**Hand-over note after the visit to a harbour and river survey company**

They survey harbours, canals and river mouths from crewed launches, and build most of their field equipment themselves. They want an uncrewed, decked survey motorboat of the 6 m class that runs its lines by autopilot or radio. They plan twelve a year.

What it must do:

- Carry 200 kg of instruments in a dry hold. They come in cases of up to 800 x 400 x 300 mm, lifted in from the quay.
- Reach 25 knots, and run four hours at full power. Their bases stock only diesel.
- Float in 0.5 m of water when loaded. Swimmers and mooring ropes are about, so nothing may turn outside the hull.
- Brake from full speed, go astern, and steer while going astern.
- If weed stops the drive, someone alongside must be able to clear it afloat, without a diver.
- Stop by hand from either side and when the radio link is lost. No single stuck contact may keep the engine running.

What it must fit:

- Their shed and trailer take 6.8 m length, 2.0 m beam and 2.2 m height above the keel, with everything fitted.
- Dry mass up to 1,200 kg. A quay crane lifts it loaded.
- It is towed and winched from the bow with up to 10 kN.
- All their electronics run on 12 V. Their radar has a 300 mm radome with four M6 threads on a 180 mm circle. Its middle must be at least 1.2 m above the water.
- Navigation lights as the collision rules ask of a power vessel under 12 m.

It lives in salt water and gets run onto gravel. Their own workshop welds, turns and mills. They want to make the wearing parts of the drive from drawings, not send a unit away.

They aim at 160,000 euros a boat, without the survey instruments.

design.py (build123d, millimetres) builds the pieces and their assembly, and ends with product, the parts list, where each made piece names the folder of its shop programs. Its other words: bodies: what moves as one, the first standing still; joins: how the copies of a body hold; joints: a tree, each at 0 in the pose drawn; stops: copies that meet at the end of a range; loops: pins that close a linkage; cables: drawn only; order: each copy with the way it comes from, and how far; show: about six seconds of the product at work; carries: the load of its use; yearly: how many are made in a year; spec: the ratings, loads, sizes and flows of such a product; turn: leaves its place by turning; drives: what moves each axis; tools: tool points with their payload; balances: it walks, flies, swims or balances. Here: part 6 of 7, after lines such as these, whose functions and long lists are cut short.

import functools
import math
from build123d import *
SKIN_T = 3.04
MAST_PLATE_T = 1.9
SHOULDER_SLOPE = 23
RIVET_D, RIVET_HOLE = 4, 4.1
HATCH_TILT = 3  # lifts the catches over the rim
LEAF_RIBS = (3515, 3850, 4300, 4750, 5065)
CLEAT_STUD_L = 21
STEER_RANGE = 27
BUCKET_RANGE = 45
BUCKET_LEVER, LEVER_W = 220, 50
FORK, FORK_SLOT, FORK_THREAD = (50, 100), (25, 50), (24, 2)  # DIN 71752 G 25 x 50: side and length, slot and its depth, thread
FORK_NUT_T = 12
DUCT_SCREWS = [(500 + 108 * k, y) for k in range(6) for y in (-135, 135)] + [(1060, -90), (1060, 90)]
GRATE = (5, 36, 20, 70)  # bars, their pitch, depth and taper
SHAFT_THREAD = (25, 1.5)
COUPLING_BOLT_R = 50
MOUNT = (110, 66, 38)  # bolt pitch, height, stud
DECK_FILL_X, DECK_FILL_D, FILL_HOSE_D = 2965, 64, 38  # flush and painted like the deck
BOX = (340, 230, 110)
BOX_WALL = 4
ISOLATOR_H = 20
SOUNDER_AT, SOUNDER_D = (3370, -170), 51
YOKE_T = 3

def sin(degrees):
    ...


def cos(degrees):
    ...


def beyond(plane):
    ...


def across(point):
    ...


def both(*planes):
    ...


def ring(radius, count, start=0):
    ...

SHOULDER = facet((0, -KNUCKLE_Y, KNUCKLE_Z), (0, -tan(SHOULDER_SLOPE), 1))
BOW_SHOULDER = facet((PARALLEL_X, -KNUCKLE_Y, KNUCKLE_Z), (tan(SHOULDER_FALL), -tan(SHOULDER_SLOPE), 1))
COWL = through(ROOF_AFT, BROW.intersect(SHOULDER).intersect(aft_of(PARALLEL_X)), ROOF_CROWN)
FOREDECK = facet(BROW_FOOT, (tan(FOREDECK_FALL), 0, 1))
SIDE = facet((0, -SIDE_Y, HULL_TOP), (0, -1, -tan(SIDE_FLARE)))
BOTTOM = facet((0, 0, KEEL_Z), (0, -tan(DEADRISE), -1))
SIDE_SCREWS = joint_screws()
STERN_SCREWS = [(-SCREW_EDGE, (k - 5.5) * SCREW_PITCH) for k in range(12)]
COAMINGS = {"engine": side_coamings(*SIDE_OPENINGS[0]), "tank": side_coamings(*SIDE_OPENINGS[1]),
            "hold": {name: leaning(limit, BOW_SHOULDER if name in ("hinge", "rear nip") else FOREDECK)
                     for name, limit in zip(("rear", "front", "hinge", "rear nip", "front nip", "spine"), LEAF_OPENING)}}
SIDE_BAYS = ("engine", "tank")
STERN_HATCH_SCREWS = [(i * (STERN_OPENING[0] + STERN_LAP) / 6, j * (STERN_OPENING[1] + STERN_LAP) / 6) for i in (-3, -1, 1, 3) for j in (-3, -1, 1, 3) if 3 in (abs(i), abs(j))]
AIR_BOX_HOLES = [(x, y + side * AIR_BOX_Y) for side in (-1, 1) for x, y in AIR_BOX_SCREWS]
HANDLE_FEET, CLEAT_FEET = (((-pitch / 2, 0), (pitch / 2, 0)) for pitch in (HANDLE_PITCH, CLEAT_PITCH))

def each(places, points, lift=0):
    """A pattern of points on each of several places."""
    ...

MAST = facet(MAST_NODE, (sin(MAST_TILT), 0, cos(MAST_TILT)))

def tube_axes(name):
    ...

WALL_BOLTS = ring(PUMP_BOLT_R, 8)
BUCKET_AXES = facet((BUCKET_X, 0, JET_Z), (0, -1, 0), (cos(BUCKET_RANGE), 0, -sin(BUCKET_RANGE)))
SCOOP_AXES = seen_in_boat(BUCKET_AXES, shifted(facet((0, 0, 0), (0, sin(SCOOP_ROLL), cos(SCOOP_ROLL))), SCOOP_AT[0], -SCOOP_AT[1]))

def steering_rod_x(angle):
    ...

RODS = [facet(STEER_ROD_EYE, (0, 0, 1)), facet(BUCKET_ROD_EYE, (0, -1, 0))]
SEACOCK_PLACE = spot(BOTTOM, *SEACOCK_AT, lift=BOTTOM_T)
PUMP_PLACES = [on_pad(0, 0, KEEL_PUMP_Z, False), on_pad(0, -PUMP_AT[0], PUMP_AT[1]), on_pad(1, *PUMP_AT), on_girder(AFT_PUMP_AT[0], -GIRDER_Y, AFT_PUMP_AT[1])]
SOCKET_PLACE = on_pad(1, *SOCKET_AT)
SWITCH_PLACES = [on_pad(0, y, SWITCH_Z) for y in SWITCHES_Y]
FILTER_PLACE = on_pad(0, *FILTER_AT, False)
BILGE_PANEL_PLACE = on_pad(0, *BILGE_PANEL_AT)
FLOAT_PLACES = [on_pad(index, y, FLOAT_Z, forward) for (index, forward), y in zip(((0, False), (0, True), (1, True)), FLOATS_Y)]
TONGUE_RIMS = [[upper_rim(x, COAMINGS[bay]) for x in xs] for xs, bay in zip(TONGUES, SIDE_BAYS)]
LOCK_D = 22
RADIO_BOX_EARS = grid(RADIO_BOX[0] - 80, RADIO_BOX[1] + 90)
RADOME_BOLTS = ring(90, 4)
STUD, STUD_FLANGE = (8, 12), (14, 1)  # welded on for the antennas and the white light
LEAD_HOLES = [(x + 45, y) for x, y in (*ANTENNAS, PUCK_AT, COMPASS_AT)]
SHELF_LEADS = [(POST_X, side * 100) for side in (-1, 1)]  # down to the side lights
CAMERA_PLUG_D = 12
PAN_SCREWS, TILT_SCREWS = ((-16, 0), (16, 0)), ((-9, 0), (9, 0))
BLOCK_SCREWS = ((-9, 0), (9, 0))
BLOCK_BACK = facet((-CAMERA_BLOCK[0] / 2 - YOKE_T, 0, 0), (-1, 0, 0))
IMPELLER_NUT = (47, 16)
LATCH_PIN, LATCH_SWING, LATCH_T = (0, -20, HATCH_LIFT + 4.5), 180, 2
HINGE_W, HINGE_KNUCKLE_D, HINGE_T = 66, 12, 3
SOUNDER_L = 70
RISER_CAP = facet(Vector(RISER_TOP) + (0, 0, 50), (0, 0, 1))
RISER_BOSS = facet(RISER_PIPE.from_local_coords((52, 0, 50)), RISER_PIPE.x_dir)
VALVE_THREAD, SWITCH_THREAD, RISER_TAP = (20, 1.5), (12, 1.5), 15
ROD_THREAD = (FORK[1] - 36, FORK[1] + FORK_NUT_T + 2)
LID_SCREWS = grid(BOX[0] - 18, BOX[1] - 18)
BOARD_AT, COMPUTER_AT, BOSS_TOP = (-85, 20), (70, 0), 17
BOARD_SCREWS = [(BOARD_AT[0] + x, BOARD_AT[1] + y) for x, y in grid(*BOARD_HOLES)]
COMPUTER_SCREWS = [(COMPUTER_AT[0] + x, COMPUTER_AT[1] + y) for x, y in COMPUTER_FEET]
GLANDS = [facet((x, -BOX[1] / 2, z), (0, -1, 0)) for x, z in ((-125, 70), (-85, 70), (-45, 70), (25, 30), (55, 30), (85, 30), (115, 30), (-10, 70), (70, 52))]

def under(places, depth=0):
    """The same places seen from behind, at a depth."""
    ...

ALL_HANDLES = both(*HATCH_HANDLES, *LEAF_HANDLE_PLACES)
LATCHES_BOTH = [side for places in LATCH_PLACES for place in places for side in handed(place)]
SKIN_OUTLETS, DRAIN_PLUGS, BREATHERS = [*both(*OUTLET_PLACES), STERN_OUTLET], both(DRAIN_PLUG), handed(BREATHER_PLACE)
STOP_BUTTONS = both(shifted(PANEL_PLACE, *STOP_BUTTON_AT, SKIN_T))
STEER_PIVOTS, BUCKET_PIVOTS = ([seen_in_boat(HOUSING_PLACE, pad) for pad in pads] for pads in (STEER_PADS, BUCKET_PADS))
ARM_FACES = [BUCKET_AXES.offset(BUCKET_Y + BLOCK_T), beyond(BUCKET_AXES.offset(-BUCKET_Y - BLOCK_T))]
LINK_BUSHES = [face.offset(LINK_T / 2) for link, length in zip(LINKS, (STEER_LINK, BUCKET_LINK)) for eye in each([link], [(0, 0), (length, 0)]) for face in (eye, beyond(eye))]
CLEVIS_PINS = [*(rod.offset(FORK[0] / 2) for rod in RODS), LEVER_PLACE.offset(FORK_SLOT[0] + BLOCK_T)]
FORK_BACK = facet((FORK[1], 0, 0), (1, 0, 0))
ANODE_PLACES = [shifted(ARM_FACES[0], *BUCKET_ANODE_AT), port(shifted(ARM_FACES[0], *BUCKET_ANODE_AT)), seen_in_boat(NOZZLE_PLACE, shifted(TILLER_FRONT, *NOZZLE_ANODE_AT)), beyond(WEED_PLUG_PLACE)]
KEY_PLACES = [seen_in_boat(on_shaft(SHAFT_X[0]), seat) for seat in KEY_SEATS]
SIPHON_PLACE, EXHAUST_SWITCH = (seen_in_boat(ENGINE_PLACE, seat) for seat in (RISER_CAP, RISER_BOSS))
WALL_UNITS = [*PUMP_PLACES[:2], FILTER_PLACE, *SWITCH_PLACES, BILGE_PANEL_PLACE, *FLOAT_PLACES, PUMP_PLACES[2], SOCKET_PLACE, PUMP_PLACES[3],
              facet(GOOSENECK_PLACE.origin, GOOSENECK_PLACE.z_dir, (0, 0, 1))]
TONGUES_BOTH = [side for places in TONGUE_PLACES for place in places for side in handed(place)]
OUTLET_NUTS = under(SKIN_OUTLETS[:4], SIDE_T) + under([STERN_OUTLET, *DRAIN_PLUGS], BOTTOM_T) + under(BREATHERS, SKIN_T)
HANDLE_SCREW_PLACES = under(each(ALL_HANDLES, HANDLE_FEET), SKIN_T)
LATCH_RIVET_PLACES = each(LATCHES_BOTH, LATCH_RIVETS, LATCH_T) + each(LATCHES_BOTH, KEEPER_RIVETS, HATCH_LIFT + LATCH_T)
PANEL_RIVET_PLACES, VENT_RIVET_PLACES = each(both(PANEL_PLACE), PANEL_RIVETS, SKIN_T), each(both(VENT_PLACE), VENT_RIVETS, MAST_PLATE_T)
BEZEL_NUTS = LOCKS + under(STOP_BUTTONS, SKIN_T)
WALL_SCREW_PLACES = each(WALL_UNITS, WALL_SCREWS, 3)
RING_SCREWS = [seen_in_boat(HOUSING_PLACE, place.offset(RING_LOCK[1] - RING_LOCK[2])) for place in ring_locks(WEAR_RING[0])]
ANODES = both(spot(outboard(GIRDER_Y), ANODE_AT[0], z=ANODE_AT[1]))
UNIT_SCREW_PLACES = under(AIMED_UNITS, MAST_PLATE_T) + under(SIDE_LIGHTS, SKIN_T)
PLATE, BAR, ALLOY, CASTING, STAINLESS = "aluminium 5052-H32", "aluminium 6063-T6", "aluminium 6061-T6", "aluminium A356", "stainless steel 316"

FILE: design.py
BLACK, ORANGE, BARE, BRIGHT, WHITE, GREY = "#0b0c0f paint", "#ff5a14 paint", "aluminium", "polished stainless steel", "white plastic", "#9aa0a3 plastic"
NYLON, RUBBER = "black plastic", "black rubber"

COAMING_NAMES = {bay: [f"{bay.capitalize()} {name} coaming" for name in walls] for bay, walls in COAMINGS.items()}
DECK_KNEES = ("Aft deck knee", "Mid deck knee", "Fore deck knee")

MADE = [
    (PLATE, BLACK, {"Bottom aft": 2, "Bottom mid": 2, "Forefoot": 1, "Port forefoot": 1, "Side aft": 2, "Side mid": 2, "Side fore": 1, "Port side fore": 1, "Stem plate": 1, "Port stem plate": 1,
                    "Transom": 1, "Jet wall": 1, "Pocket roof": 1, "Intake pad": 1, "Keel ramp": 1, "Engine girder": 2, "Hull flange": 2, "Hull bow flange": 2, "Hull stern flange": 1,
                    "Grate bar": GRATE[0], "Tow lug": 1, "Trunk end": 1, "Bucket arm": 2, "Bucket boss": 2, "Lever cheek": 1, "Bucket splitter": 1, "Bucket scoop": 1, "Port bucket scoop": 1, "Bucket cheek": 2, "Stop panel": 2}),
    (BAR, BLACK, {"Link trunk": 1, "Lever spacer": 1, "Bucket tube": 1}),
    (PLATE, BARE, {"Tank girder": 2, "Half frame": 12, "Tank keel bar": 1, "Hold keel bar": 1, "Inner hold girder": 2, "Outer hold girder": 2, "Bow girder": 2, "Aft hold frame": 1, "Mid hold frame": 1, "Fore hold frame": 1,
                   "Engine bulkhead": 1, "Hold bulkhead": 1, "Bow bulkhead": 1, "Bulkhead cap": 4, "Bow bulkhead cap": 2, "Wall pad": len(WALL_UNITS), "Engine shelf": 2, "Tank shelf": 2, "Battery tray": 2, "Hold floor": 1,
                   "Tank cradle": 2, "Roof doubler": 1, "Cleat backing": 4, "Slope frame": 1, "Mast frame": 1, "Engine deck bulkhead": 1, "Hold deck bulkhead": 1, "Bow deck bulkhead": 1, "Spine bar": 1,
                   "Spine flange": 1, "Lifting lug": 4, "Stern hatch rim": 1, "Weed pipe foot": 1, "Weed pipe rim": 1, "Weed cover": 1, "Weed stem": 1, "Weed plug": 1,
                   "Tank shell": 1, "Tank end": 2, "Tank baffle": 1, "Tank lid": 1}),
    (BAR, BARE, {"Engine bed": 2, "Tank bed": 2, "Tank chock": 2, "Long stringer": 4, "Short stringer": 4, "Weed pipe": 1}),
    (PLATE, ORANGE, {"Deck flange": 2, "Deck bow flange": 2, "Deck stern flange": 1, "Band aft": 2, "Band mid": 2, "Band fore": 1, "Port band fore": 1, "Cheek": 2, "Nose plate": 2, "Stern band": 1,
                     "Stern deck": 1, "Aft slope": 1, "Roof": 1, "Brow": 1, "Foredeck": 1, "Shoulder aft": 2, "Shoulder post": 2, "Shoulder mid": 2, "Shoulder fore": 2, "Cowl side": 2,
                     "Aft hatch": 1, "Port aft hatch": 1, "Forward hatch": 1, "Port forward hatch": 1, "Hatch tongue": 8, "Hatch catch": 8, "Stern hatch": 1, "Leaf top": 2, "Leaf skirt": 2}),
    (PLATE, ORANGE, {name: 2 for names in COAMING_NAMES.values() for name in names}),
    (PLATE, BARE, {name: 2 for name in DECK_KNEES}),
    (BAR, ORANGE, {"Leaf rib": 2 * len(LEAF_RIBS), "Leaf beam": 2}),
    ("rubber EPDM", RUBBER, {"Duct gasket": 1, "Pump gasket": 1, "Weed gasket": 1, "Weed cover gasket": 1, "Stern hatch gasket": 1}),
    ("rubber NBR", RUBBER, {"Strap pad": 10, "Sender gasket": 1}),
    ("acetal (POM)", NYLON, {"Deck spacer": 2, "Deck bow spacer": 2, "Deck stern spacer": 1}),
    # The castings come from the foundry heat treated to T6
    (CASTING, BLACK, {"Intake duct": 1, "Stator": 1, "Outlet cone": 1, "Steering nozzle": 1}),
    (ALLOY, "black anodised aluminium", {"Impeller housing": 1, "Bearing housing": 1, "Bearing cap": 1, "Rod guide": 2}),
    (PLATE, "dark grey anodised aluminium", {"Steering link": 1, "Bucket link": 1}),
    ("acetal (POM)", WHITE, {"Wear ring": 1, "Tail bush": 1, "Pivot bush": 2, "Bucket bush": 2, "Link bush": len(LINK_BUSHES), "Guide bush": 2}),
    (STAINLESS, "stainless steel", {"Pump shaft": 1, "Coupling flange": 1, "Impeller": 1, "Impeller shim": 1, "Thrust washer": 1, "Nut washer": 1, "Pivot sleeve": 2, "Bucket pivot": 2, "Link pin": 1,
                                    "Tank strap": 2, "Battery strap": 2, "Vent plate": 2}),
    (STAINLESS, BRIGHT, {"Foot plate": 4, "Rear foot": 2, "Front foot": 2, "Rear leg": 1, "Port rear leg": 1, "Front leg": 1, "Port front leg": 1, "Brace": 1, "Port brace": 1, "Rail": 1, "Port rail": 1,
                         "Front strut": 1, "Port front strut": 1, "Rear strut": 1, "Port rear strut": 1, "Top rail": 1, "Port top rail": 1, "Nose tube": 1, "Shelf tie": 1, "Tail tube": 2, "Top tie": 2,
                         "Mast post": 1, "Post foot": 1, "Camera shelf": 1, "Platform": 1, "Tow liner": 1}),
    ("PA12", WHITE, {"Air separator": 2, "Air funnel": 1, "Port air funnel": 1, "Air box": 2, "Camera housing": 1, "Camera yoke": 1, "Camera cradle": 1}),
    ("PA12", NYLON, {"Sounder fairing": 2, "Sounder wedge": 2}),
    ("FR4", "green plastic", {"Stop board": 1}),
]
# Screws in tapped holes are set in locking thread sealant; flanges, skin fittings, and whatever is bolted or riveted through the skin are bedded in polyurethane sealant
FASTENERS = {
    "ISO7380 M4x10": {"Tail screw": 2}, "ISO7380 M6x16": {"Deck screw": 2 * len(SIDE_SCREWS) + len(STERN_SCREWS)},
    "ISO7380 M6x12": {"Handle screw": 24, "Platform screw": 8}, "ISO7380 M8x12": {"Sensor screw": len(UNIT_SCREW_PLACES)}, "ISO7380 M8x25": {"Anode screw": len(ANODE_PLACES)},
    **{f"RIVET {RIVET_D}x{fitting + SKIN_T:g}": counts for fitting, counts in ((LATCH_T, {"Latch rivet": 32}), (SKIN_T, {"Panel rivet": 4}), (MAST_PLATE_T, {"Vent rivet": 4}), (HINGE_T, {"Foot rivet": 16, "Flap rivet": 16}))},
    "ISO4026 M6x12": {"Ring screw": 2}, "TAPPING 4.2x13": {"Separator screw": 8, "Air box screw": len(AIR_BOX_HOLES), "Camera screw": 4}, "TAPPING 2.9x9.5": {"Dome screw": 4},
    "ISO4762 M2.5x8": {"Tilt screw": 6}, "ISO4762 M3x8": {"Board screw": 4, "Pan screw": 4}, "ISO4762 M4x12": {"Box screw": 6}, "ISO4762 M5x12": {"Sender screw": 5},
    "ISO4762 M6x12": {"Unit screw": 14, "Wall screw": len(WALL_SCREW_PLACES), "Battery screw": 4}, "ISO4762 M6x16": {"Post screw": 4}, "ISO4762 M6x20": {"Exhaust screw": 4},
    "ISO4762 M6x25": {"Cap screw": 4, "Weed screw": 4}, "ISO4762 M8x16": {"Tank screw": 4}, "ISO4762 M8x30": {"Duct screw": len(DUCT_SCREWS), "Housing screw": 4},
    "ISO4762 M10x20": {"Mount screw": 8}, "ISO4762 M10x25": {"Coupling screw": 8}, "ISO4762 M10x30": {"Cone screw": 4}, "ISO4762 M10x35": {"Mast bolt": 16},
    "ISO4762 M8x35": {"Jet wall screw": len(WALL_BOLTS)}, "ISO4762 M8x100": {"Actuator screw": 8},
    "ISO4762 M10x40": {"Pivot screw": 2}, "ISO4762 M10x50": {"Link screw": 1}, "ISO4762 M10x150": {"Stator screw": 8}, "ISO4762 M12x60": {"Bucket screw": 2},
    "ISO7040 M6": {"Exhaust nut": 4}, "ISO7040 M8": {"Bow eye nut": 2, "Cleat nut": 8}, "ISO7040 M10": {"Mast nut": 16}, "ISO7040 M16": {"Mount nut": 4},
    "ISO7089 M8": {"Jet wall washer": len(WALL_BOLTS)}, "ISO7089 M10": {"Stator washer": 8},
}
COARSE = {2.5: 0.45, 3: 0.5, 4: 0.7, 6: 1, 8: 1.25, 10: 1.5, 16: 2}


def xyz(vector):
    return [round(value, 6) for value in Vector(vector)]


def threads(male, d, start, end, points=((0, 0),), pitch=None, axes=Plane.XY):
    return [{"male": male, "d": d, "pitch": pitch or COARSE[d], "from": xyz(place.offset(start).origin), "to": xyz(place.offset(end).origin)} for place in each([axes], points)]


def unit(count, name, material, finish, grams=None, *tapped, **more):
    piece = {"bought": name, "material": material, "finish": finish, "grams": grams, "threads": sum(tapped, []), **more}
    return count, {key: value for key, value in piece.items() if value}


SPONGE, DRAW_LATCH = "self-adhesive hollow EPDM sponge strip 12 x 12, 0.1 N a mm at a third squeezed, mitred and bonded", "over-centre draw latch with sprung loop"
HINGE, LOCK = "constant-torque hinge 66 mm, 12 N m, with open stop, black stainless", "quarter-turn compression lock M22 with detent, IP66"
SHAFT_SEAL, THRUST_BEARING = "mechanical shaft seal 45 mm, carbon on silicon carbide", "matched set of three angular contact ball bearings 7307 BE, two in tandem, 35 x 80 x 63"
ACTUATOR = "linear ball-screw actuator 12 V 65 A, 7 kN, 75 mm/s, stroke 180, with front flange, brake, absolute sensor and current-limiting CAN driver"
JOINTED_SHAFT = "intermediate shaft 400 N m, 150 mm, with two constant-velocity joints, 8 degrees each, 16 mm of slide and 63 h6 pilots, balanced"
DIESEL = "four-cylinder marine diesel engine 110 kW at 4000 rpm with damper plate, 1:1 reversing gearbox, 12 V starter, 120 A alternator and CAN controller"
PAN_DRIVE, TILT_DRIVE = (f"hollow-shaft gimbal servo motor 12 V, {torque} N m, with encoder and driver" for torque in (0.1, 0.03))
RADAR, SIDE_EYE, ENCLOSURE = "radar 12 V 20 W in a 300 mm radome, Ethernet", "dome camera 12 V 4 W, IP67, Ethernet", "die-cast enclosure 340 x 230 x 110, IP67, with lid and seal"
WHITE_LIGHT = "all-round white LED navigation light 12 V 2 W, 2 miles, on its 420 mm stem"  # on a boat under 12 m it stands for masthead and stern light
STUD_FOOT, TAPPED_FOOT = threads(False, STUD[0], STUD_FLANGE[1] + 0.5, STUD[1] + 2), threads(False, 8, 0, 13)
SKIN_THREAD = threads(True, 26, 0, -18, pitch=1.5)
BOUGHT = {
    "Bulkhead seal": unit(2, "self-adhesive EPDM sponge strip 20 x 12, 1.52 m", "foam", RUBBER),
    "Bow bulkhead seal": unit(1, "self-adhesive EPDM sponge strip 20 x 12, 1 m", "foam", RUBBER),
    "Deck seal": unit(1, "self-adhesive EPDM sponge strip 25 x 3, mitred and bonded", "foam", RUBBER),

    "Anode": unit(2, "weld-on aluminium-indium anode 0.6 kg on its strap", PLATE, BARE),
    "Disc anode": unit(3, "bolt-on aluminium-indium disc anode 70 x 13", PLATE, BARE),
    "Pump anode": unit(1, "bolt-on aluminium-indium disc anode 100 x 13", PLATE, BARE),
    "Bow foam": unit(1, "two-part polyurethane resin, poured; sets as closed-cell foam", "resin", "#d9c48a plastic", 2000),
    "Rubbing strip": unit(1, "extruded rubbing strip 22 x 8", "rubber EPDM", "#55585c rubber"),
    **{name: unit(1, SPONGE, "foam", RUBBER) for name in ("Aft hatch seal", "Port aft hatch seal", "Forward hatch seal", "Port forward hatch seal", "Leaf seal", "Port leaf seal")},
    "Eye bolt": unit(8, "ring bolt M8", STAINLESS, "stainless steel", None, threads(True, 8, 0, -17)),
    "Bow eye": unit(1, "bow eye, U-bolt M8", STAINLESS, BRIGHT, None, threads(True, 8, -10, -30, CLEAT_FEET)),
    "Cleat": unit(4, "mooring cleat 170 mm with two M8 studs", STAINLESS, "#2a2a2c paint", None, threads(True, 8, 0, -CLEAT_STUD_L, CLEAT_FEET)),
    "Vent seal": unit(2, "self-adhesive hollow EPDM sponge strip 10 x 12, mitred and bonded", "foam", RUBBER),
    "Skin outlet": unit(len(SKIN_OUTLETS), "skin fitting M26 for 19 mm hose", STAINLESS, "stainless steel", None, SKIN_THREAD),
    "Drain plug": unit(2, "transom drain M26 with captive plug", STAINLESS, "stainless steel", None, SKIN_THREAD),
    "Breather": unit(2, "hooded vent M26 for 10 mm hose, with flame screen", STAINLESS, "stainless steel", None, SKIN_THREAD),
    "Deck fill": unit(1, "flush diesel deck fill for 38 mm hose, with sealed cap, 16 mm vent tail and pressure and vacuum valve", STAINLESS, ORANGE, 450, threads(True, DECK_FILL_D, 0, -25, pitch=2)),
    "Deck fill nut": unit(1, "back nut M64 x 2", STAINLESS, "stainless steel", None, threads(False, DECK_FILL_D, 0, 10, pitch=2)),
    "Weed knob": unit(2, "star knob DIN 6336, 40 mm, with stud M8 x 20", STAINLESS, "stainless steel", None, threads(True, 8, 0, -20)),
    "Stern hatch knob": unit(len(STERN_HATCH_SCREWS), "star knob DIN 6336, 40 mm, with stud M8 x 20", STAINLESS, "stainless steel", None, threads(True, 8, 0, -20)),
    "Outlet nut": unit(len(OUTLET_NUTS), "back nut M26 x 1.5", STAINLESS, "stainless steel", None, threads(False, 26, 0, 7, pitch=1.5)),
    "Handle": unit(12, "bridge handle 130 mm with M6 inserts", "PA6-GF30", NYLON, None, threads(False, 6, 0, 12, HANDLE_FEET)),
    "Latch": unit(8, DRAW_LATCH, STAINLESS, "stainless steel"),
    "Latch loop": unit(8, DRAW_LATCH, STAINLESS, "stainless steel"),
    "Latch keeper": unit(8, "keeper for a draw latch", STAINLESS, "stainless steel"),
    "Stop button": unit(2, "emergency stop push button 22 mm, IP67, with two normally closed contacts bridged in series and plug-in leads", "PC", NYLON, 40, threads(True, LOCK_D, 0, -12, pitch=1.5)),
    "Hinge foot": unit(8, HINGE, STAINLESS, "#2a2a2c paint"),
    "Hinge flap": unit(8, HINGE, STAINLESS, "#2a2a2c paint"),
    "Lock body": unit(4, LOCK, STAINLESS, "#2a2a2c paint", None, threads(True, LOCK_D, 5, -SKIN_T, pitch=1.5)),
    "Lock cam": unit(4, LOCK, STAINLESS, "#2a2a2c paint"),
    "Bezel nut": unit(6, "panel nut M22 x 1.5", STAINLESS, "#2a2a2c paint", None, threads(False, LOCK_D, 0, 5, pitch=1.5)),
    "Key": unit(2, "parallel key DIN 6885 A 10 x 8 x 70", STAINLESS, "stainless steel"),
    "Boss ring": unit(1, "ORING 75x2.5", "rubber NBR", RUBBER),
    "Seal seat": unit(1, SHAFT_SEAL, STAINLESS, "stainless steel", 80),
    "Seal head": unit(1, SHAFT_SEAL, STAINLESS, "stainless steel", 200),
    "Inner lip seal": unit(1, "radial shaft seal DIN 3760 45 x 62 x 7", "rubber FKM", RUBBER),
    "Outer lip seal": unit(1, "radial shaft seal DIN 3760 50 x 68 x 8", "rubber FKM", RUBBER),
    "Bearing inner ring": unit(1, THRUST_BEARING, "bearing steel 100Cr6", "steel", 560),
    "Bearing outer ring": unit(1, THRUST_BEARING, "bearing steel 100Cr6", "steel", 790),
    "Circlip": unit(1, "circlip DIN 471 45 x 1.75", "stainless spring steel 301", "stainless steel", flexible=True),
    "Grease nipple": unit(1, "grease nipple DIN 71412 A M6", STAINLESS, "stainless steel", None, threads(True, 6, 0, -5.5)),
    "Shaft nut": unit(1, "self-locking shaft nut M25 x 1.5, size KM5", STAINLESS, "stainless steel", None, threads(False, SHAFT_THREAD[0], 0, 10, pitch=SHAFT_THREAD[1])),
    "Impeller nut": unit(1, "tensioning nut M25 x 1.5 with six jack screws", STAINLESS, "stainless steel", None, threads(False, SHAFT_THREAD[0], 0, IMPELLER_NUT[1], pitch=SHAFT_THREAD[1])),
    "Actuator": unit(2, ACTUATOR, ALLOY, "#3a3d40 paint", 7400),
    "Push rod": unit(2, ACTUATOR, STAINLESS, BRIGHT, 1650, threads(True, FORK_THREAD[0], *(x - FORK[1] for x in ROD_THREAD), pitch=FORK_THREAD[1], axes=FORK_BACK)),
    "Rod seal": unit(2, "rod seal with wiper lip 25 x 35 x 7", "rubber NBR", RUBBER),
    "Rod fork": unit(2, "fork end DIN 71752 G 25 x 50, M24 x 2", STAINLESS, "stainless steel", None, threads(False, FORK_THREAD[0], 0, FORK_SLOT[1] - FORK[1], pitch=FORK_THREAD[1], axes=FORK_BACK)),
    "Fork nut": unit(2, "thin nut M24 x 2", STAINLESS, "stainless steel", None, threads(False, FORK_THREAD[0], 0, FORK_NUT_T, pitch=FORK_THREAD[1])),
    "Clevis pin": unit(len(CLEVIS_PINS), "clevis pin 25 h11 with head and groove, for a 25 x 50 fork end", STAINLESS, "stainless steel"),
    "Pin clip": unit(len(CLEVIS_PINS), "circlip DIN 471 25 x 1.2", "stainless spring steel 301", "stainless steel", flexible=True),
    "Intermediate shaft": unit(1, JOINTED_SHAFT, "steel C45", "#3a3d40 paint", 2900),
    "Intermediate sleeve": unit(1, JOINTED_SHAFT, "steel C45", "#3a3d40 paint", 2600),
    "Engine mount": unit(4, "flexible marine engine mount 150 kg, M16, height adjustable, snubbed at 4 mm", "mild steel S235", "zinc steel", 1300, threads(True, 16, MOUNT[1], MOUNT[1] + MOUNT[2])),
    "Engine": unit(1, DIESEL, "cast iron", "#c9ccce paint", 305000,
                   *(threads(False, d, 0, -RISER_TAP, pitch=pitch, axes=seat) for (d, pitch), seat in ((VALVE_THREAD, RISER_CAP), (SWITCH_THREAD, RISER_BOSS)))),
    "Siphon valve": unit(1, "anti-siphon air-admittance valve M20 x 1.5", STAINLESS, "stainless steel", 120, threads(True, VALVE_THREAD[0], 0, 3 - RISER_TAP, pitch=VALVE_THREAD[1])),
    "Exhaust switch": unit(1, "wet-exhaust temperature switch M12 x 1.5, normally closed, opens at 95 C, 12 V 2 A", STAINLESS, "stainless steel", 60,
                           threads(True, SWITCH_THREAD[0], 0, 3 - RISER_TAP, pitch=SWITCH_THREAD[1])),
    "Engine output": unit(1, DIESEL, "steel C45", "steel", 3400, threads(False, 10, 0, 18, ring(COUPLING_BOLT_R, 4, 45))),
    "Filler neck": unit(1, "weld-on fuel spigot for 38 mm hose", PLATE, BARE),
    "Fuel sender": unit(1, "fuel level sender with pickup, return, vent and normally closed shut-off valve 12 V 1 A, SAE five-hole flange", STAINLESS, "stainless steel", 600),
    "Battery": unit(2, "AGM battery 12 V 95 Ah, size L5, with central degassing port", "PP", NYLON, 26500),
    "Muffler": unit(1, "waterlock muffler for 90 mm hose", "PP", GREY, 4000),
    "Gooseneck": unit(1, "exhaust gooseneck for 90 mm hose, on its bracket", "PP", GREY, 2500),
    "Extinguisher": unit(1, "automatic engine-room extinguisher 2 kg with normally closed pressure switch, on its bracket", "mild steel S235", "red paint", 4500),
    "Strainer": unit(1, "raw water strainer for 32 mm hose", "PP", GREY, 1100),
    "Blower": unit(1, "in-line blower 12 V 8 A, 600 m3/h, with a 152 mm cuff and its hose clip", "ABS", WHITE, 1100),
    "Power box": unit(1, "power distribution unit 12 V 200 A with fuses, charge relay and 150 A contactor", ALLOY, "#3a3d40 paint", 6000),
    "Isolator": unit(4, "rubber vibration mount 24 x 20, M6", "mild steel S235", RUBBER, 25, threads(True, 6, 0, -8), threads(False, 6, ISOLATOR_H, ISOLATOR_H - 9)),
    "Control box": unit(1, ENCLOSURE, "aluminium A380", "#9aa0a3 paint", None, threads(False, 4, BOX[2], BOX[2] - 12, LID_SCREWS), threads(False, 3, BOSS_TOP, BOSS_TOP - 10, BOARD_SCREWS),
                        threads(False, 4, BOSS_TOP, BOSS_TOP - 12, COMPUTER_SCREWS), *(threads(False, 16, 0, -BOX_WALL, pitch=1.5, axes=gland) for gland in GLANDS)),
    "Control lid": unit(1, "lid with seal for the die-cast enclosure", "aluminium A380", "#9aa0a3 paint"),
    "Autopilot": unit(1, "autopilot computer 12 V 25 W with inertial unit, CAN and Ethernet switch", ALLOY, "black anodised aluminium", 1100),
    "Gland": unit(len(GLANDS), "GLAND M16", "PA6", GREY),
    "Bilge pump": unit(len(PUMP_PLACES), "automatic bilge pump 12 V 4 A, 3000 l/h, with check valve, on its bracket", "ABS", "red plastic", 600),
    "Bilge panel": unit(1, "bilge pump panel 12 V, IP67, with 20 A main fuse, four 7.5 A fuses, and CAN report of each pump's running, three float switches and a tank sender", "PC", GREY, 450),
    "Float switch": unit(len(FLOAT_PLACES), "high-water float switch 12 V 1 A in its guard, on its bracket", "PP", WHITE, 120),
    "Fuel filter": unit(1, "diesel filter and water separator", ALLOY, "white paint", 1200),
    "Battery switch": unit(2, "battery isolator switch 12 V 300 A with fuse", "PC", "red plastic", 350),
    "Payload socket": unit(1, "payload outlet IP67 with capped sockets for 12 V 15 A and Ethernet", "PC", GREY, 300),
    "Transit": unit(8, "cable transit grommet 60 mm, potted after wiring", "rubber EPDM", RUBBER),
    "Water inlet": unit(2, "skin fitting M33", "PA6-GF30", NYLON, None, threads(True, 33, 0, -22, pitch=2)),
    "Seacock": unit(2, "flanged seacock M33 for 32 mm hose", "PA6-GF30", NYLON, 350, threads(False, 33, 0, 22, pitch=2)),
    "Echo sounder": unit(2, "through-hull echo sounder 12 V 2 W, 200 kHz, CAN", "PA6-GF30", NYLON, 600, threads(True, SOUNDER_D, 0, -SOUNDER_L, pitch=2)),
    "Sounder nut": unit(2, "hull nut M51 x 2", "PA6-GF30", NYLON, None, threads(False, SOUNDER_D, 0, 12, pitch=2)),
    "Exhaust outlet": unit(1, "transom exhaust outlet 90 mm with flap", STAINLESS, "stainless steel"),
    "Weld stud": unit(3, "flanged weld stud M8 x 12", STAINLESS, "stainless steel", None, threads(True, STUD[0], STUD_FLANGE[1], STUD[1])),
    "Grommet": unit(len(LEAD_HOLES + SHELF_LEADS), "snap-in cable grommet for a 10 mm hole", "rubber EPDM", RUBBER),
    "Camera plug": unit(1, "right-angle bulkhead connector M12, IP68, with its face seal and moulded plug", "PA6", NYLON, 30, threads(True, CAMERA_PLUG_D, 0, -9, pitch=1)),
    "Camera plug nut": unit(1, "panel nut M12 x 1", STAINLESS, "stainless steel", None, threads(False, CAMERA_PLUG_D, 0, 4, pitch=1)),
    "Post grommet": unit(1, "cable grommet for a 30 mm hole, potted after wiring", "rubber EPDM", RUBBER),
    "Hatch plug": unit(2, "blanking plug for a 6 mm hole", "rubber EPDM", RUBBER),
    "Antenna": unit(2, "stub antenna, video and data radio", "ASA", WHITE, 300, STUD_FOOT),
    "Compass": unit(1, "satellite compass 12 V 3 W", "ASA", WHITE, 1100, TAPPED_FOOT),
    "Light stem": unit(1, WHITE_LIGHT, STAINLESS, BRIGHT, 300, STUD_FOOT),
    "Masthead light": unit(1, WHITE_LIGHT, "PC", "#3a3d40 plastic", 50),
    "Side light": unit(2, "LED side light 12 V 1 W", "PC", NYLON, 90, TAPPED_FOOT),
    "Side camera": unit(2, SIDE_EYE, "ASA", WHITE, 450, TAPPED_FOOT),
    "Side camera dome": unit(2, SIDE_EYE, "PC", "#1c1f24 plastic", 50),
    "Radome foot": unit(1, RADAR, "ASA", "#2a2a2c plastic", 2600, threads(False, 6, 0, 14, RADOME_BOLTS)),
    "Radome": unit(1, RADAR, "ASA", WHITE, 1200),
    "Radome seal": unit(1, RADAR, "ASA", "#3a3d40 plastic", 40),
    "Radio box": unit(1, "radio unit 12 V 30 W, IP67: data link, video link and stop receiver with two output contacts in series", ALLOY, "#b9bcb8 paint", 3200, threads(False, 6, 0, -14, RADIO_BOX_EARS)),
    "Pan stator": unit(1, PAN_DRIVE, ALLOY, "black anodised aluminium", 55, threads(False, 3, 0, 6, PAN_SCREWS)),
    "Pan rotor": unit(1, PAN_DRIVE, ALLOY, "black anodised aluminium", 40, threads(False, 3, 0, 6, PAN_SCREWS)),
    "Tilt stator": unit(1, TILT_DRIVE, ALLOY, "black anodised aluminium", 18, threads(False, 2.5, 0, 6, TILT_SCREWS)),
    "Tilt rotor": unit(1, TILT_DRIVE, ALLOY, "black anodised aluminium", 12, threads(False, 2.5, 0, 6, TILT_SCREWS)),
    "Camera block": unit(1, "camera module 12 V 2 W with lens, Ethernet", ALLOY, "black anodised aluminium", 55, threads(False, 2.5, -YOKE_T, -YOKE_T - 6, BLOCK_SCREWS, axes=BLOCK_BACK)),
    "Neck ring": unit(1, "ORING 55x2.5", "rubber EPDM", RUBBER),
    "Dome ring": unit(1, "ORING 110x2.5", "rubber EPDM", RUBBER),
    "Camera dome": unit(1, "optical camera dome 4 inch with flange", "PC", "clear"),
}
COUNT = {name: count for counts in [row[2] for row in MADE] + list(FASTENERS.values()) for name, count in counts.items()} | {name: row[0] for name, row in BOUGHT.items()}


def named(*names):
    """Copies: all of a name, or those of (name, first, last)."""
    spans = [(name, 1, COUNT[name]) if isinstance(name, str) else name for name in names]
    return [f"{span[0]}-{number}" for span in spans for number in range(span[1], span[-1] + 1)]


def on_side(side, *names):
    """The copies to starboard (0) or to port (1). A piece across the boat counts for both."""
    found = []
    for name in names:
        twin = f"Port {name.lower()}" if isinstance(name, str) else None
        all_copies = named(name) + (named(twin) if twin in COUNT else [])
        found += all_copies[side::2] if len(all_copies) > 1 else all_copies
    return found


def joined(kind, table):
    """For each row, the joins of its first piece to the others, on both sides of the boat."""
    pairs = [sorted((a, b)) for first, *others in table for side in (0, 1) for a in on_side(side, first) for b in on_side(side, *others)]
    return [[a, b, kind] for a, b in dict.fromkeys(map(tuple, pairs))]


ENGINE_FRAMES, TANK_FRAMES = ("Half frame", 1, 8), ("Half frame", 9, 12)
HOLD_RIBS, DECK_RIBS = ("Aft hold frame", "Mid hold frame", "Fore hold frame"), ("Slope frame", "Mast frame")
HOLD_GIRDER_NAMES = ("Inner hold girder", "Outer hold girder")
# Aluminium is MIG welded: all round on the skin and the bulkheads, in stitches on frames and stringers. The mast is TIG welded
SEAMS = [
    ("Bottom aft", "Bottom mid", "Side aft", "Transom", "Jet wall", "Intake pad", "Keel ramp", "Engine girder", ENGINE_FRAMES, ("Long stringer", 1, 2), "Engine bulkhead"),
    ("Bottom mid", "Forefoot", "Side mid", "Side fore", "Tank girder", TANK_FRAMES, ("Short stringer", 1, 2), "Tank keel bar", "Hold bulkhead", *HOLD_GIRDER_NAMES),
    ("Forefoot", "Side fore", "Stem plate", "Hold keel bar", *HOLD_GIRDER_NAMES, *HOLD_RIBS, "Bow bulkhead"),
    ("Side aft", "Side mid", "Transom", ENGINE_FRAMES, ("Long stringer", 3, 4), "Engine bulkhead", "Hull flange"),
    ("Side mid", "Side fore", TANK_FRAMES, ("Short stringer", 3, 4), "Hull flange"),
    ("Side fore", "Stem plate", "Hold bulkhead", *HOLD_RIBS, "Bow bulkhead", "Hull bow flange"),
    ("Transom", "Pocket roof", "Engine girder", "Hull stern flange"),
    ("Jet wall", "Pocket roof", "Intake pad", "Engine girder"),
    ("Link trunk", "Jet wall", "Trunk end"),
    ("Intake pad", "Keel ramp", "Grate bar"),
    (("Lifting lug", 1, 2), ("Half frame", 7, 8), "Side aft"),
    (("Lifting lug", 3, 4), ("Half frame", 11, 12), "Side mid"),
    ("Engine girder", "Pocket roof", "Engine bed", ENGINE_FRAMES, "Engine bulkhead", "Anode", ("Wall pad", 12, 13)),
    ("Tank girder", "Tank bed", TANK_FRAMES, "Engine bulkhead", ("Tank cradle", 1), ("Tank cradle", 2)),
    ("Tank bed", ("Tank chock", 1), ("Tank chock", 2)),
    ("Engine bulkhead", "Long stringer", "Short stringer", "Tank keel bar", "Hull flange", ("Bulkhead cap", 1), ("Wall pad", 1, 8)),
    ("Hold bulkhead", "Tank keel bar", "Hold keel bar", *HOLD_GIRDER_NAMES, "Tank bed", "Hull bow flange", ("Bulkhead cap", 3), ("Wall pad", 9, 11)),
    ("Hold keel bar", *HOLD_RIBS, "Bow bulkhead"),
    ("Inner hold girder", *HOLD_RIBS, "Bow bulkhead"),
    ("Outer hold girder", *HOLD_RIBS),
    ("Bow girder", "Forefoot", "Fore hold frame", "Bow bulkhead"),
    ("Bow bulkhead", ("Bow bulkhead cap", 1)),
    ("Engine shelf", ("Half frame", 1, 6)),
    ("Tank shelf", TANK_FRAMES, "Engine bulkhead", "Hold bulkhead", "Battery tray"),
    ("Hold floor", *HOLD_RIBS),
    ("Hull flange", "Hull bow flange", "Hull stern flange"),
    ("Hull bow flange", "Stem plate"),
    ("Tow lug", "Stem plate", "Hull bow flange"),
    ("Deck flange", "Deck bow flange", "Deck stern flange", "Band aft", "Band mid", *DECK_RIBS, "Engine deck bulkhead"),
    ("Deck bow flange", "Band fore", "Cheek", "Nose plate", "Hold deck bulkhead", "Bow deck bulkhead"),
    ("Stern band", "Deck stern flange", "Band aft", "Stern deck"),
    ("Band aft", "Band mid", "Stern deck", "Shoulder aft", "Shoulder post", *DECK_RIBS),
    ("Band mid", "Band fore", "Shoulder post", "Shoulder mid"),
    ("Band fore", "Cheek", "Shoulder fore"),
    ("Nose plate", "Cheek", "Foredeck"),
    ("Aft slope", "Stern deck", "Roof", "Shoulder aft", "Cowl side", "Stern hatch rim"),
    ("Roof", "Roof doubler", "Brow", "Cowl side", *DECK_RIBS, "Engine deck bulkhead"),
    ("Brow", "Foredeck", "Cowl side", "Hold deck bulkhead"),
    ("Foredeck", "Cheek", "Shoulder fore", "Bow deck bulkhead", "Spine bar"),
    ("Cowl side", "Shoulder aft", "Shoulder post", "Shoulder mid"),
    ("Shoulder mid", "Shoulder fore"),
    ("Spine bar", "Spine flange", "Hold deck bulkhead", "Bow deck bulkhead"),
    ("Engine deck bulkhead", ("Bulkhead cap", 2)),
    ("Hold deck bulkhead", ("Bulkhead cap", 4)),
    ("Bow deck bulkhead", ("Bow bulkhead cap", 2)),
    ("Stern deck", ("Cleat backing", 1, 2)),
    ("Foredeck", ("Cleat backing", 3, 4)),
    ("Engine rear coaming", "Shoulder aft", "Engine sill coaming", "Engine head coaming"),
    ("Engine front coaming", "Shoulder post", "Engine sill coaming", "Engine head coaming"),
    ("Tank rear coaming", "Shoulder post", "Tank sill coaming", "Tank head coaming"),
    ("Tank brow coaming", "Tank head coaming", "Tank shoulder coaming"),
    ("Tank front coaming", "Tank shoulder coaming", "Tank nip coaming"),
    ("Tank sill coaming", "Tank nip coaming", "Band mid"),
    ("Band aft", "Engine sill coaming"),
    ("Cowl side", "Engine head coaming", "Tank head coaming", "Tank brow coaming"),
    ("Shoulder mid", "Tank shoulder coaming", "Tank front coaming", "Tank nip coaming"),
    ("Foredeck", "Hold rear coaming", "Hold front coaming", "Hold spine coaming"),
    ("Shoulder fore", "Hold rear nip coaming", "Hold hinge coaming", "Hold front nip coaming", *DECK_KNEES),
    ("Hold spine coaming", "Hold rear coaming", "Hold front coaming"),
    ("Hold rear nip coaming", "Hold rear coaming", "Hold hinge coaming"),
    ("Hold front nip coaming", "Hold front coaming", "Hold hinge coaming"),
    *((knee, "Hold hinge coaming", "Band fore", "Deck bow flange") for knee in DECK_KNEES),
    ("Aft hatch", ("Hatch tongue", 1, 4), ("Hatch catch", 1, 4)),
    ("Forward hatch", ("Hatch tongue", 5, 8), ("Hatch catch", 5, 8)),
    ("Leaf top", "Leaf skirt", "Leaf rib", "Leaf beam"),
    ("Leaf beam", "Leaf rib"),
    ("Bucket scoop", "Bucket splitter", "Bucket cheek"),
    ("Bucket arm", "Bucket cheek", "Bucket tube", "Bucket boss"),
    ("Lever spacer", ("Bucket arm", 1), "Lever cheek"),
    ("Weed pipe", "Weed pipe foot", "Weed pipe rim"),
    ("Weed stem", "Weed cover", "Weed plug"),
    ("Tank shell", "Tank end", "Tank baffle", "Tank lid"),
    ("Tank lid", "Tank end", "Filler neck"),
    ("Rear foot", ("Foot plate", 1, 2), "Rear leg"),
    ("Front foot", ("Foot plate", 3, 4), "Front leg"),
    ("Rear leg", "Brace", "Rail", "Rear strut"),
    ("Front leg", "Brace", "Rail"),
    ("Rail", "Front strut", "Nose tube", "Shelf tie", "Camera shelf"),
    ("Top rail", "Front strut", "Rear strut", "Tail tube", ("Top tie", 1), ("Top tie", 2), "Platform"),
    ("Mast post", "Post foot", "Camera shelf", "Platform"),
    ("Platform", "Weld stud"),
]
CENTRE_SEAMS = ("Bottom aft", "Bottom mid", "Forefoot", "Stem plate", "Hull bow flange", "Deck bow flange", "Nose plate", "Tail tube")
BONDS = [*((strip, "Hull flange", "Hull bow flange", "Hull stern flange") for strip in ("Rubbing strip", "Deck seal")), ("Aft hatch seal", "Cowl side"), ("Forward hatch seal", "Cowl side"),
         ("Leaf seal", "Foredeck"), (("Bulkhead cap", 1), ("Bulkhead seal", 1)), (("Bulkhead cap", 3), ("Bulkhead seal", 2)), (("Bow bulkhead cap", 1), "Bow bulkhead seal"), ("Bow bulkhead", "Bow foam"),
         ("Tank shell", ("Strap pad", 1, 4)), ("Tank lid", ("Strap pad", 5, 8)), ("Battery strap", ("Strap pad", 9, 10)),
         ("Air funnel", "Air separator", "Vent seal"), ("Bottom mid", "Sounder fairing", "Sounder wedge"), ("Tow lug", "Tow liner")]
PRESS_FITS = [("Impeller housing", "Wear ring"), ("Stator", "Tail bush"), ("Steering nozzle", "Pivot bush"), ("Bucket bush", "Bucket arm", "Bucket boss"),
              ("Steering link", ("Link bush", 1, 4)), ("Bucket link", ("Link bush", 5, 8)), ("Rod guide", "Guide bush", "Rod seal"),
              ("Bearing housing", "Seal seat", "Inner lip seal"), ("Bearing cap", "Outer lip seal"), ("Pump shaft", "Seal head", "Bearing inner ring", "Key"), ("Mast post", "Post grommet"),
              ("Forward hatch", "Hatch plug")]

# The axes
AHEAD, ASTERN, TO_PORT, TO_STARBOARD, ALOFT, BELOW = (Vector(way) for way in ((1, 0, 0), (-1, 0, 0), (0, 1, 0), (0, -1, 0), (0, 0, 1), (0, 0, -1)))
SIDES = ("starboard", "port")
LOCK_NAMES = [f"{side} {end} lock" for end in ("aft", "forward") for side in SIDES]
LATCH_NAMES = {f"{SIDES[k % 2]} {('aft', 'forward')[k // 2 % 2]} {('engine latch', 'latch')[k // 4]}": k for k in range(8)}
HATCHES = [(kind, side, f"{SIDES[side]} {bay}") for kind, bay in enumerate(SIDE_BAYS) for side in (0, 1)]
HATCH_TRAVEL = (40, 400)
COAMING_ROUND = ["rear", "sill", "nip", "rear nip", "hinge", "front nip", "front", "shoulder", "brow", "head", "spine"]
HATCH_WAYS = [Vector(0, side * cos(SHOULDER_SLOPE - HATCH_TILT), -sin(SHOULDER_SLOPE - HATCH_TILT)) for side in (-1, 1)]
STEER_STROKE = [steering_rod_x(side * STEER_RANGE) - steering_rod_x(0) for side in (-1, 1)]
BUCKET_STROKE = [-2 * BUCKET_LEVER * sin(BUCKET_RANGE / 2), 0]


def joint(name, kind, on, moves, at, axis, **more):
    return {"name": name, "type": kind, "on": on, "moves": moves, "at": xyz(at), "axis": xyz(axis), **more}


def leaf_copies(side):
    pairs = [(name, 2 * k + 1, 2 * k + 2) for name, numbers in (("Handle screw", range(8, 12)), ("Flap rivet", range(8))) for k in numbers[side::2]]
    return on_side(side, "Leaf top", "Leaf skirt", "Leaf rib", "Leaf beam", ("Handle", 9, 12), "Hinge flap", "Lock body", ("Bezel nut", 1, 4)) + named(*pairs)


def hatch_copies(kind, side):
    first = 4 * kind
    pairs = [(name, 2 * k + 1, 2 * k + 2) for name, numbers in (("Handle screw", range(first, first + 4)), ("Latch rivet", range(first + 8, first + 12)), (("Panel rivet", "Vent rivet")[kind], range(2)))
             for k in numbers[side::2]]
    fittings = (("Aft hatch", "Stop panel", "Stop button", ("Bezel nut", 5, 6)), ("Forward hatch", "Vent plate", "Hatch plug"))[kind]
    return on_side(side, *fittings, *((name, first + 1, first + 4) for name in ("Hatch tongue", "Hatch catch", "Handle", "Latch keeper"))) + named(*pairs)


def hatch_pivot(kind, side):
    """A side hatch tilts on its two tongues; this turn lifts its foot."""
    aft, fore = (rim.origin for rim in TONGUE_RIMS[kind])
    return (across(aft), across(fore - aft).normalized()) if side else (aft, (aft - fore).normalized())


# The order of assembly
def put(way, *names, travel=1500):
    """One step for each name; its copies go in together."""
    return [{"put": [name] if name[0] == "@" else named(name), "from": xyz(way.z_dir if isinstance(way, Plane) else way), "travel": travel} for name in names]


def put_both(way, *names, travel=1500):
    """To starboard from the given way, then to port from its mirror image."""
    way = way.z_dir if isinstance(way, Plane) else Vector(way).normalized()
    return [{"put": on_side(side, name), "from": xyz(across(way) if side else way), "travel": travel} for name in names for side in (0, 1)]


def put_on(name, places, numbers=None, travel=60):
    """Fittings and screws, each along its own axis."""
    ways = {}
    for number in numbers or range(1, len(places) + 1):
        ways.setdefault(tuple(xyz(places[number - 1].z_dir)), []).append(f"{name}-{number}")
    return [{"put": found, "from": list(way), "travel": travel} for way, found in ways.items()]


def together(way, *names, travel=1500):
    return [{"put": named(*names), "from": xyz(way.z_dir if isinstance(way, Plane) else way), "travel": travel}]


def led(found, *moves):
    return [{"put": found, "path": [xyz(move) for move in moves]}]


def coupling_steps(first, way):
    return led(named(("Coupling screw", first), ("Coupling screw", first + 3)), way * 28, TO_PORT * 100, ALOFT * 1000) + led(named(("Coupling screw", first + 1, first + 2)), way * 28, TO_STARBOARD * 60, ALOFT * 1000)


def group(name, *steps):
    return [{"group": name, "steps": sum(steps, [])}]


def drive_steps(index, name):
    """The guide goes onto the push rod, and the two into the wall from inside the boat."""
    number, first = index + 1, 4 * index + 1
    screws = [led(named(("Actuator screw", k, k + 1)), AHEAD * 110, way * 40, ALOFT * 1000) for k, way in ((first, TO_STARBOARD), (first + 2, TO_PORT))]
    guide = group(f"{name} guide", [{"put": named(("Rod guide", number))}], put(ASTERN, ("Guide bush", number), ("Rod seal", number)))
    drive = group(f"{name} drive", [{"put": named(("Actuator", number), ("Push rod", number))}], guide, put(ASTERN, f"@{name} guide"))
    return drive + led([f"@{name} drive"], AHEAD * (140, 90)[index], ALOFT * 1000) + screws[0] + screws[1]


def link_steps(index, name):
    """The link is pinned in its fork, and the push rod is screwed into the fork."""
    number, pin = index + 1, RODS[index]
    eyes = group(f"{name} link", [{"put": named(f"{name.capitalize()} link")}], put_on("Link bush", LINK_BUSHES, range(4 * index + 1, 4 * index + 5)))
    fork = group(f"{name} fork", [{"put": named(("Rod fork", number))}], eyes, put(ASTERN, f"@{name} link"), put(pin, ("Clevis pin", number)), put(beyond(pin), ("Pin clip", number), travel=20))
    return put(ASTERN, ("Fork nut", number)) + fork + put(ASTERN, f"@{name} fork")


def hatch_steps(kind, side):
    name = on_side(side, ("Aft hatch", "Forward hatch")[kind])[0]
    outside, handles = both(COWL)[side], [4 * kind + side + 1, 4 * kind + side + 3]
    screws = lambda numbers, skip=0: [skip + 2 * number - k for number in numbers for k in (1, 0)]
    steps = [{"put": [name]}, *put_on("Hatch tongue", under(TONGUES_BOTH), handles), *put_on("Hatch catch", under(both(SHOULDER)) * 4, handles)]
    steps += put_on("Handle", ALL_HANDLES, handles) + put_on("Handle screw", HANDLE_SCREW_PLACES, screws(handles))
    steps += put_on("Latch keeper", LATCHES_BOTH, handles) + put_on("Latch rivet", LATCH_RIVET_PLACES, screws(handles, 16))
    steps += put(outside, (("Stop panel", "Vent plate")[kind], side + 1), travel=60) + put_on(("Panel rivet", "Vent rivet")[kind], (PANEL_RIVET_PLACES, VENT_RIVET_PLACES)[kind], screws([side + 1]))
    if not kind:
        steps += put_on("Stop button", STOP_BUTTONS, [side + 1]) + put_on("Bezel nut", BEZEL_NUTS, [side + 5])
    else:
        steps += put(outside, ("Hatch plug", side + 1), travel=60)
    # An aft hatch comes out from under the mast: off its tongues, up, and astern
    way = [HATCH_WAYS[side] * HATCH_TRAVEL[kind], *([] if kind else [ALOFT * 45 + (TO_PORT, TO_STARBOARD)[side] * 5, ASTERN * 2300])]
    tilt = dict(zip(("at", "axis"), map(xyz, hatch_pivot(kind, side))), angle=HATCH_TILT)
    latches = [step | {"put": step["put"] + [latch.replace("-", " loop-") for latch in step["put"]]} for step in put_on("Latch", LATCHES_BOTH, handles)]
    return group(name[:-2].lower(), steps) + [step | {"turn": tilt} for step in led(["@" + name[:-2].lower()], *way)] + latches + put_on("Latch rivet", LATCH_RIVET_PLACES, screws(handles))


def coaming_steps(bay, way):
    """The walls are welded to a frame on the bench, each to the one before it, and the frame is set into its opening."""
    walls, steps = [(f"{bay.capitalize()} {name} coaming", COAMINGS[bay][name]) for name in COAMING_ROUND if name in COAMINGS[bay]], []
    for side in (0, 1):
        frame = f"{SIDES[side]} {bay} coaming"
        steps += group(frame, [put_both(wall, name, travel=60)[side] for name, wall in walls]) + put(across(way) if side else way, f"@{frame}", travel=300)
    return steps


def leaf_steps(side):
    way, handles, locks = both(BOW_SHOULDER)[side], [9 + side, 11 + side], [1 + side, 3 + side]
    steps = [{"put": on_side(side, "Leaf top")}, *put(way, ("Leaf skirt", side + 1)), *({"put": on_side(side, bar), "from": xyz(-FOREDECK.z_dir), "travel": 300} for bar in ("Leaf beam", "Leaf rib"))]
    steps += put_on("Handle", ALL_HANDLES, handles) + put_on("Handle screw", HANDLE_SCREW_PLACES, [2 * number - k for number in handles for k in (1, 0)])
    return group(f"{SIDES[side]} leaf", steps) + put(FOREDECK, f"@{SIDES[side]} leaf") + [{"put": on_side(side, "Hinge foot", "Hinge flap"), "from": xyz(way.z_dir), "travel": 300}]


def side_frame_steps(side):
    """Each leg and strut is pushed along its own axis onto the tube before it."""
    def tube(name, way):
        return [{"put": on_side(side, name), "from": xyz(across(way) if side else way), "travel": 900}]
    run = {name: tube_axes(name.lower()).z_dir for name in ("Rear leg", "Front leg", "Front strut", "Rear strut")}
    return [{"put": on_side(side, "Rail")}, *tube("Rear leg", -run["Rear leg"]), *tube("Front leg", -run["Front leg"]), *tube("Brace", -(run["Rear leg"] + run["Front leg"]).normalized()),
            *tube("Rear foot", BELOW), *tube("Front foot", BELOW), *tube("Rear strut", run["Rear strut"]), *tube("Front strut", run["Front strut"]), *tube("Top rail", MAST.z_dir), *tube("Foot plate", BELOW)]

HULL_STEPS = [
    {"put": ["Engine bulkhead-1"]}, *put(ASTERN, "Engine girder", travel=2500), *put(AHEAD, "Tank girder", "Tank keel bar"), *put(ALOFT, "Tank cradle", "Jet wall", "Pocket roof", "Half frame"),
    *put(AHEAD, "Link trunk", "Trunk end", travel=100),
    *put_both(BOTTOM, ("Long stringer", 1, 2), ("Short stringer", 1, 2)), *put_both(SIDE, ("Long stringer", 3, 4), ("Short stringer", 3, 4)), *put(AHEAD, "Hold bulkhead"),
    *put(AHEAD, "Hold keel bar", *HOLD_GIRDER_NAMES, travel=2500), *put(ALOFT, *HOLD_RIBS), *put(AHEAD, "Bow girder", "Bow bulkhead"), *put(BELOW, "Intake pad", "Keel ramp", "Grate bar"),
    *put_both(BOTTOM, "Bottom aft", "Bottom mid", "Forefoot"), *put_both(SIDE, "Side aft", "Side mid", "Side fore"), *put_both((1, -1, -0.5), "Stem plate"), *put(ASTERN, "Transom"),
    *put(ALOFT, "Lifting lug", "Engine bed", "Tank bed", "Tank chock", "Engine shelf", "Tank shelf", "Battery tray", "Hold floor", "Hull stern flange"), *put_both(ALOFT, "Hull flange", "Hull bow flange"),
    *put(AHEAD, "Tow lug", travel=200), *put(TO_PORT, "Tow liner", travel=30),
    *put_on("Wall pad", WALL_UNITS, travel=20), *put(ALOFT, ("Bulkhead cap", 1), ("Bulkhead cap", 3), ("Bow bulkhead cap", 1)), *put_on("Anode", ANODES), {"put": ["Bow foam-1"], "in_place": "poured"},
    *put_on("Water inlet", both(SEACOCK_PLACE)), *put_on("Seacock", under(both(SEACOCK_PLACE))), *put(BELOW, "Sounder fairing", "Echo sounder"), *put(ALOFT, "Sounder wedge", "Sounder nut"),
    *put_on("Skin outlet", SKIN_OUTLETS), *put_on("Drain plug", DRAIN_PLUGS), *put_on("Outlet nut", OUTLET_NUTS[:7]), *put(ASTERN, "Exhaust outlet", "Exhaust screw", travel=200), *led(named("Exhaust nut"), AHEAD * 100, ALOFT * 1000),
    *put(AHEAD, ("Transit", 1, 7), travel=30), *(step for number, place in enumerate(PUMP_PLACES[:3], 1) for step in led(named(("Bilge pump", number)), ALOFT * 250, place.z_dir * 20, ALOFT * 1000)),
    *led(named(("Bilge pump", 4)), ALOFT * 100, TO_PORT * 130, ALOFT * 1000),
    *put_on("Fuel filter", [FILTER_PLACE]), *put_on("Battery switch", SWITCH_PLACES), *put_on("Bilge panel", [BILGE_PANEL_PLACE]),
    *(step for number, place in enumerate(FLOAT_PLACES, 1) for step in led(named(("Float switch", number)), place.z_dir * 20, ALOFT * 1000)),
    *put_on("Payload socket", [SOCKET_PLACE]), *led(named("Gooseneck"), TO_PORT * 20, ALOFT * 1000), *put_on("Wall screw", WALL_SCREW_PLACES[:-2], travel=20),
    *led(named("Wall screw")[-2:], TO_PORT * 20, AHEAD * 60, ALOFT * 1000),
]
JET_STEPS = [
    # The duct is lowered clear of the wall's gasket and drawn aft onto it; then its foot is screwed down
    *led(named("Duct gasket"), ALOFT * 200, TO_PORT * 40, ALOFT * 1000), *put(AHEAD, "Pump gasket", travel=20), *led(named("Intake duct"), AHEAD * 10 + ALOFT * 10, TO_PORT * 40, ALOFT * 1500),
    *put(ASTERN, "Jet wall washer", "Jet wall screw"), *led(named(("Duct screw", 1), ("Duct screw", 3)), ALOFT * 200, AHEAD * 260, ALOFT * 1000),
    *together(ALOFT, ("Duct screw", 2), ("Duct screw", 4, len(DUCT_SCREWS))),
    *drive_steps(0, "steering"), *drive_steps(1, "bucket"),
    *group("standpipe", [{"put": ["Weed pipe-1"]}], put(BELOW, "Weed pipe foot"), put(ALOFT, "Weed pipe rim")),
    *group("weed cover", [{"put": ["Weed stem-1"]}], put(BELOW, "Weed plug"), put(ALOFT, "Weed cover"), put(ANODE_PLACES[3], "Pump anode", ("Anode screw", 4))),
    *put(ALOFT, "Weed gasket", "@standpipe", "Weed screw", "Weed cover gasket", "@weed cover", "Weed knob"),
    *group("shaft", [{"put": ["Pump shaft-1"]}], put(AHEAD, "Circlip")), *put(ASTERN, "@shaft"),
    *group("bearing housing", [{"put": ["Bearing housing-1"]}], put(AHEAD, "Inner lip seal"), together(ASTERN, "Seal seat", "Seal head"), put(ALOFT, "Grease nipple")),
    *group("cap", [{"put": ["Bearing cap-1"]}], put(AHEAD, "Outer lip seal")),
    *put(AHEAD, "Boss ring", "@bearing housing", "Housing screw", "Thrust washer", travel=250), *together(AHEAD, "Bearing inner ring", "Bearing outer ring", travel=250),
    *put_on("Key", KEY_PLACES, [2], 15), *put(AHEAD, "@cap", "Cap screw", travel=150), *put(AHEAD, "Coupling flange", "Nut washer", "Shaft nut", travel=100),
    *put(ASTERN, "Impeller shim"), *led(named(("Key", 1)), TO_PORT * 30, ASTERN * 800),
    *group("pump housing", [{"put": ["Impeller housing-1"]}], put(ASTERN, "Wear ring"), put_on("Ring screw", RING_SCREWS)), *put(ASTERN, "@pump housing", "Impeller", "Impeller nut"),
    *group("stator", [{"put": ["Stator-1"]}], put(AHEAD, "Tail bush", "Tail screw")), *put(ASTERN, "@stator", "Stator washer", "Stator screw", "Outlet cone", "Cone screw"),
    *link_steps(0, "steering"), *link_steps(1, "bucket"),
    *group("nozzle", [{"put": ["Steering nozzle-1"]}], put_on("Pivot bush", STEER_PIVOTS), put(AHEAD, ("Disc anode", 3), ("Anode screw", 3))),
    *put(ASTERN, "@nozzle"), *put_on("Pivot sleeve", STEER_PIVOTS), *put_on("Pivot screw", STEER_PIVOTS), *put(ALOFT, "Link pin", "Link screw", travel=60),
    *group("bucket", [{"put": ["Bucket splitter-1"]}], put_both(TO_STARBOARD, "Bucket scoop"), put_both(SCOOP_AXES, "Bucket cheek"),
           group("bucket arms", [{"put": ["Bucket tube-1"]}], put_both(TO_STARBOARD, "Bucket arm")), put(BUCKET_AXES.y_dir, "@bucket arms"), put_on("Bucket boss", ARM_FACES),
           put(TO_STARBOARD, "Lever spacer", "Lever cheek"), put_on("Bucket bush", ARM_FACES), put_on("Disc anode", ANODE_PLACES, (1, 2)), put_on("Anode screw", ANODE_PLACES, (1, 2))),
    *put(ASTERN, "@bucket"), *put_on("Bucket pivot", BUCKET_PIVOTS, travel=45), *put_on("Bucket screw", BUCKET_PIVOTS, travel=62),
    *put(TO_STARBOARD, ("Clevis pin", 3), travel=56), *put(TO_PORT, ("Pin clip", 3), travel=20),
]
MACHINERY_STEPS = [
    *together(AHEAD, "Intermediate shaft", "Intermediate sleeve", travel=100), *coupling_steps(1, AHEAD), *put(ALOFT, "Engine mount", "Mount screw"),
    *led(named("Engine", "Engine output"), AHEAD * 4, ALOFT * 1500), *put(SIPHON_PLACE, "Siphon valve", travel=30), *put(EXHAUST_SWITCH, "Exhaust switch", travel=30),
    *(step for side, way in enumerate((TO_STARBOARD, TO_PORT)) for step in led(on_side(side, "Mount nut"), ALOFT * 30, way * 160, ALOFT * 1000)), *coupling_steps(5, ASTERN),
    *group("tank", [{"put": ["Tank shell-1"]}], put(ALOFT, "Tank baffle", "Tank end", "Tank lid", "Filler neck", "Sender gasket", "Fuel sender", "Sender screw", ("Strap pad", 5, 8)), put(BELOW, ("Strap pad", 1, 4))),
    *put(ALOFT, "@tank", "Tank strap", "Tank screw", "Battery", ("Strap pad", 9, 10), "Battery strap", "Battery screw", "Muffler", "Extinguisher", "Strainer", "Power box", "Isolator"),
    *group("control box", [{"put": ["Control box-1"]}], put(TO_STARBOARD, "Gland"), put(ALOFT, "Stop board", "Board screw", "Autopilot", ("Box screw", 1, 2), "Control lid", ("Box screw", 3, 6))),
    *put(ALOFT, "@control box", "Unit screw"),
]
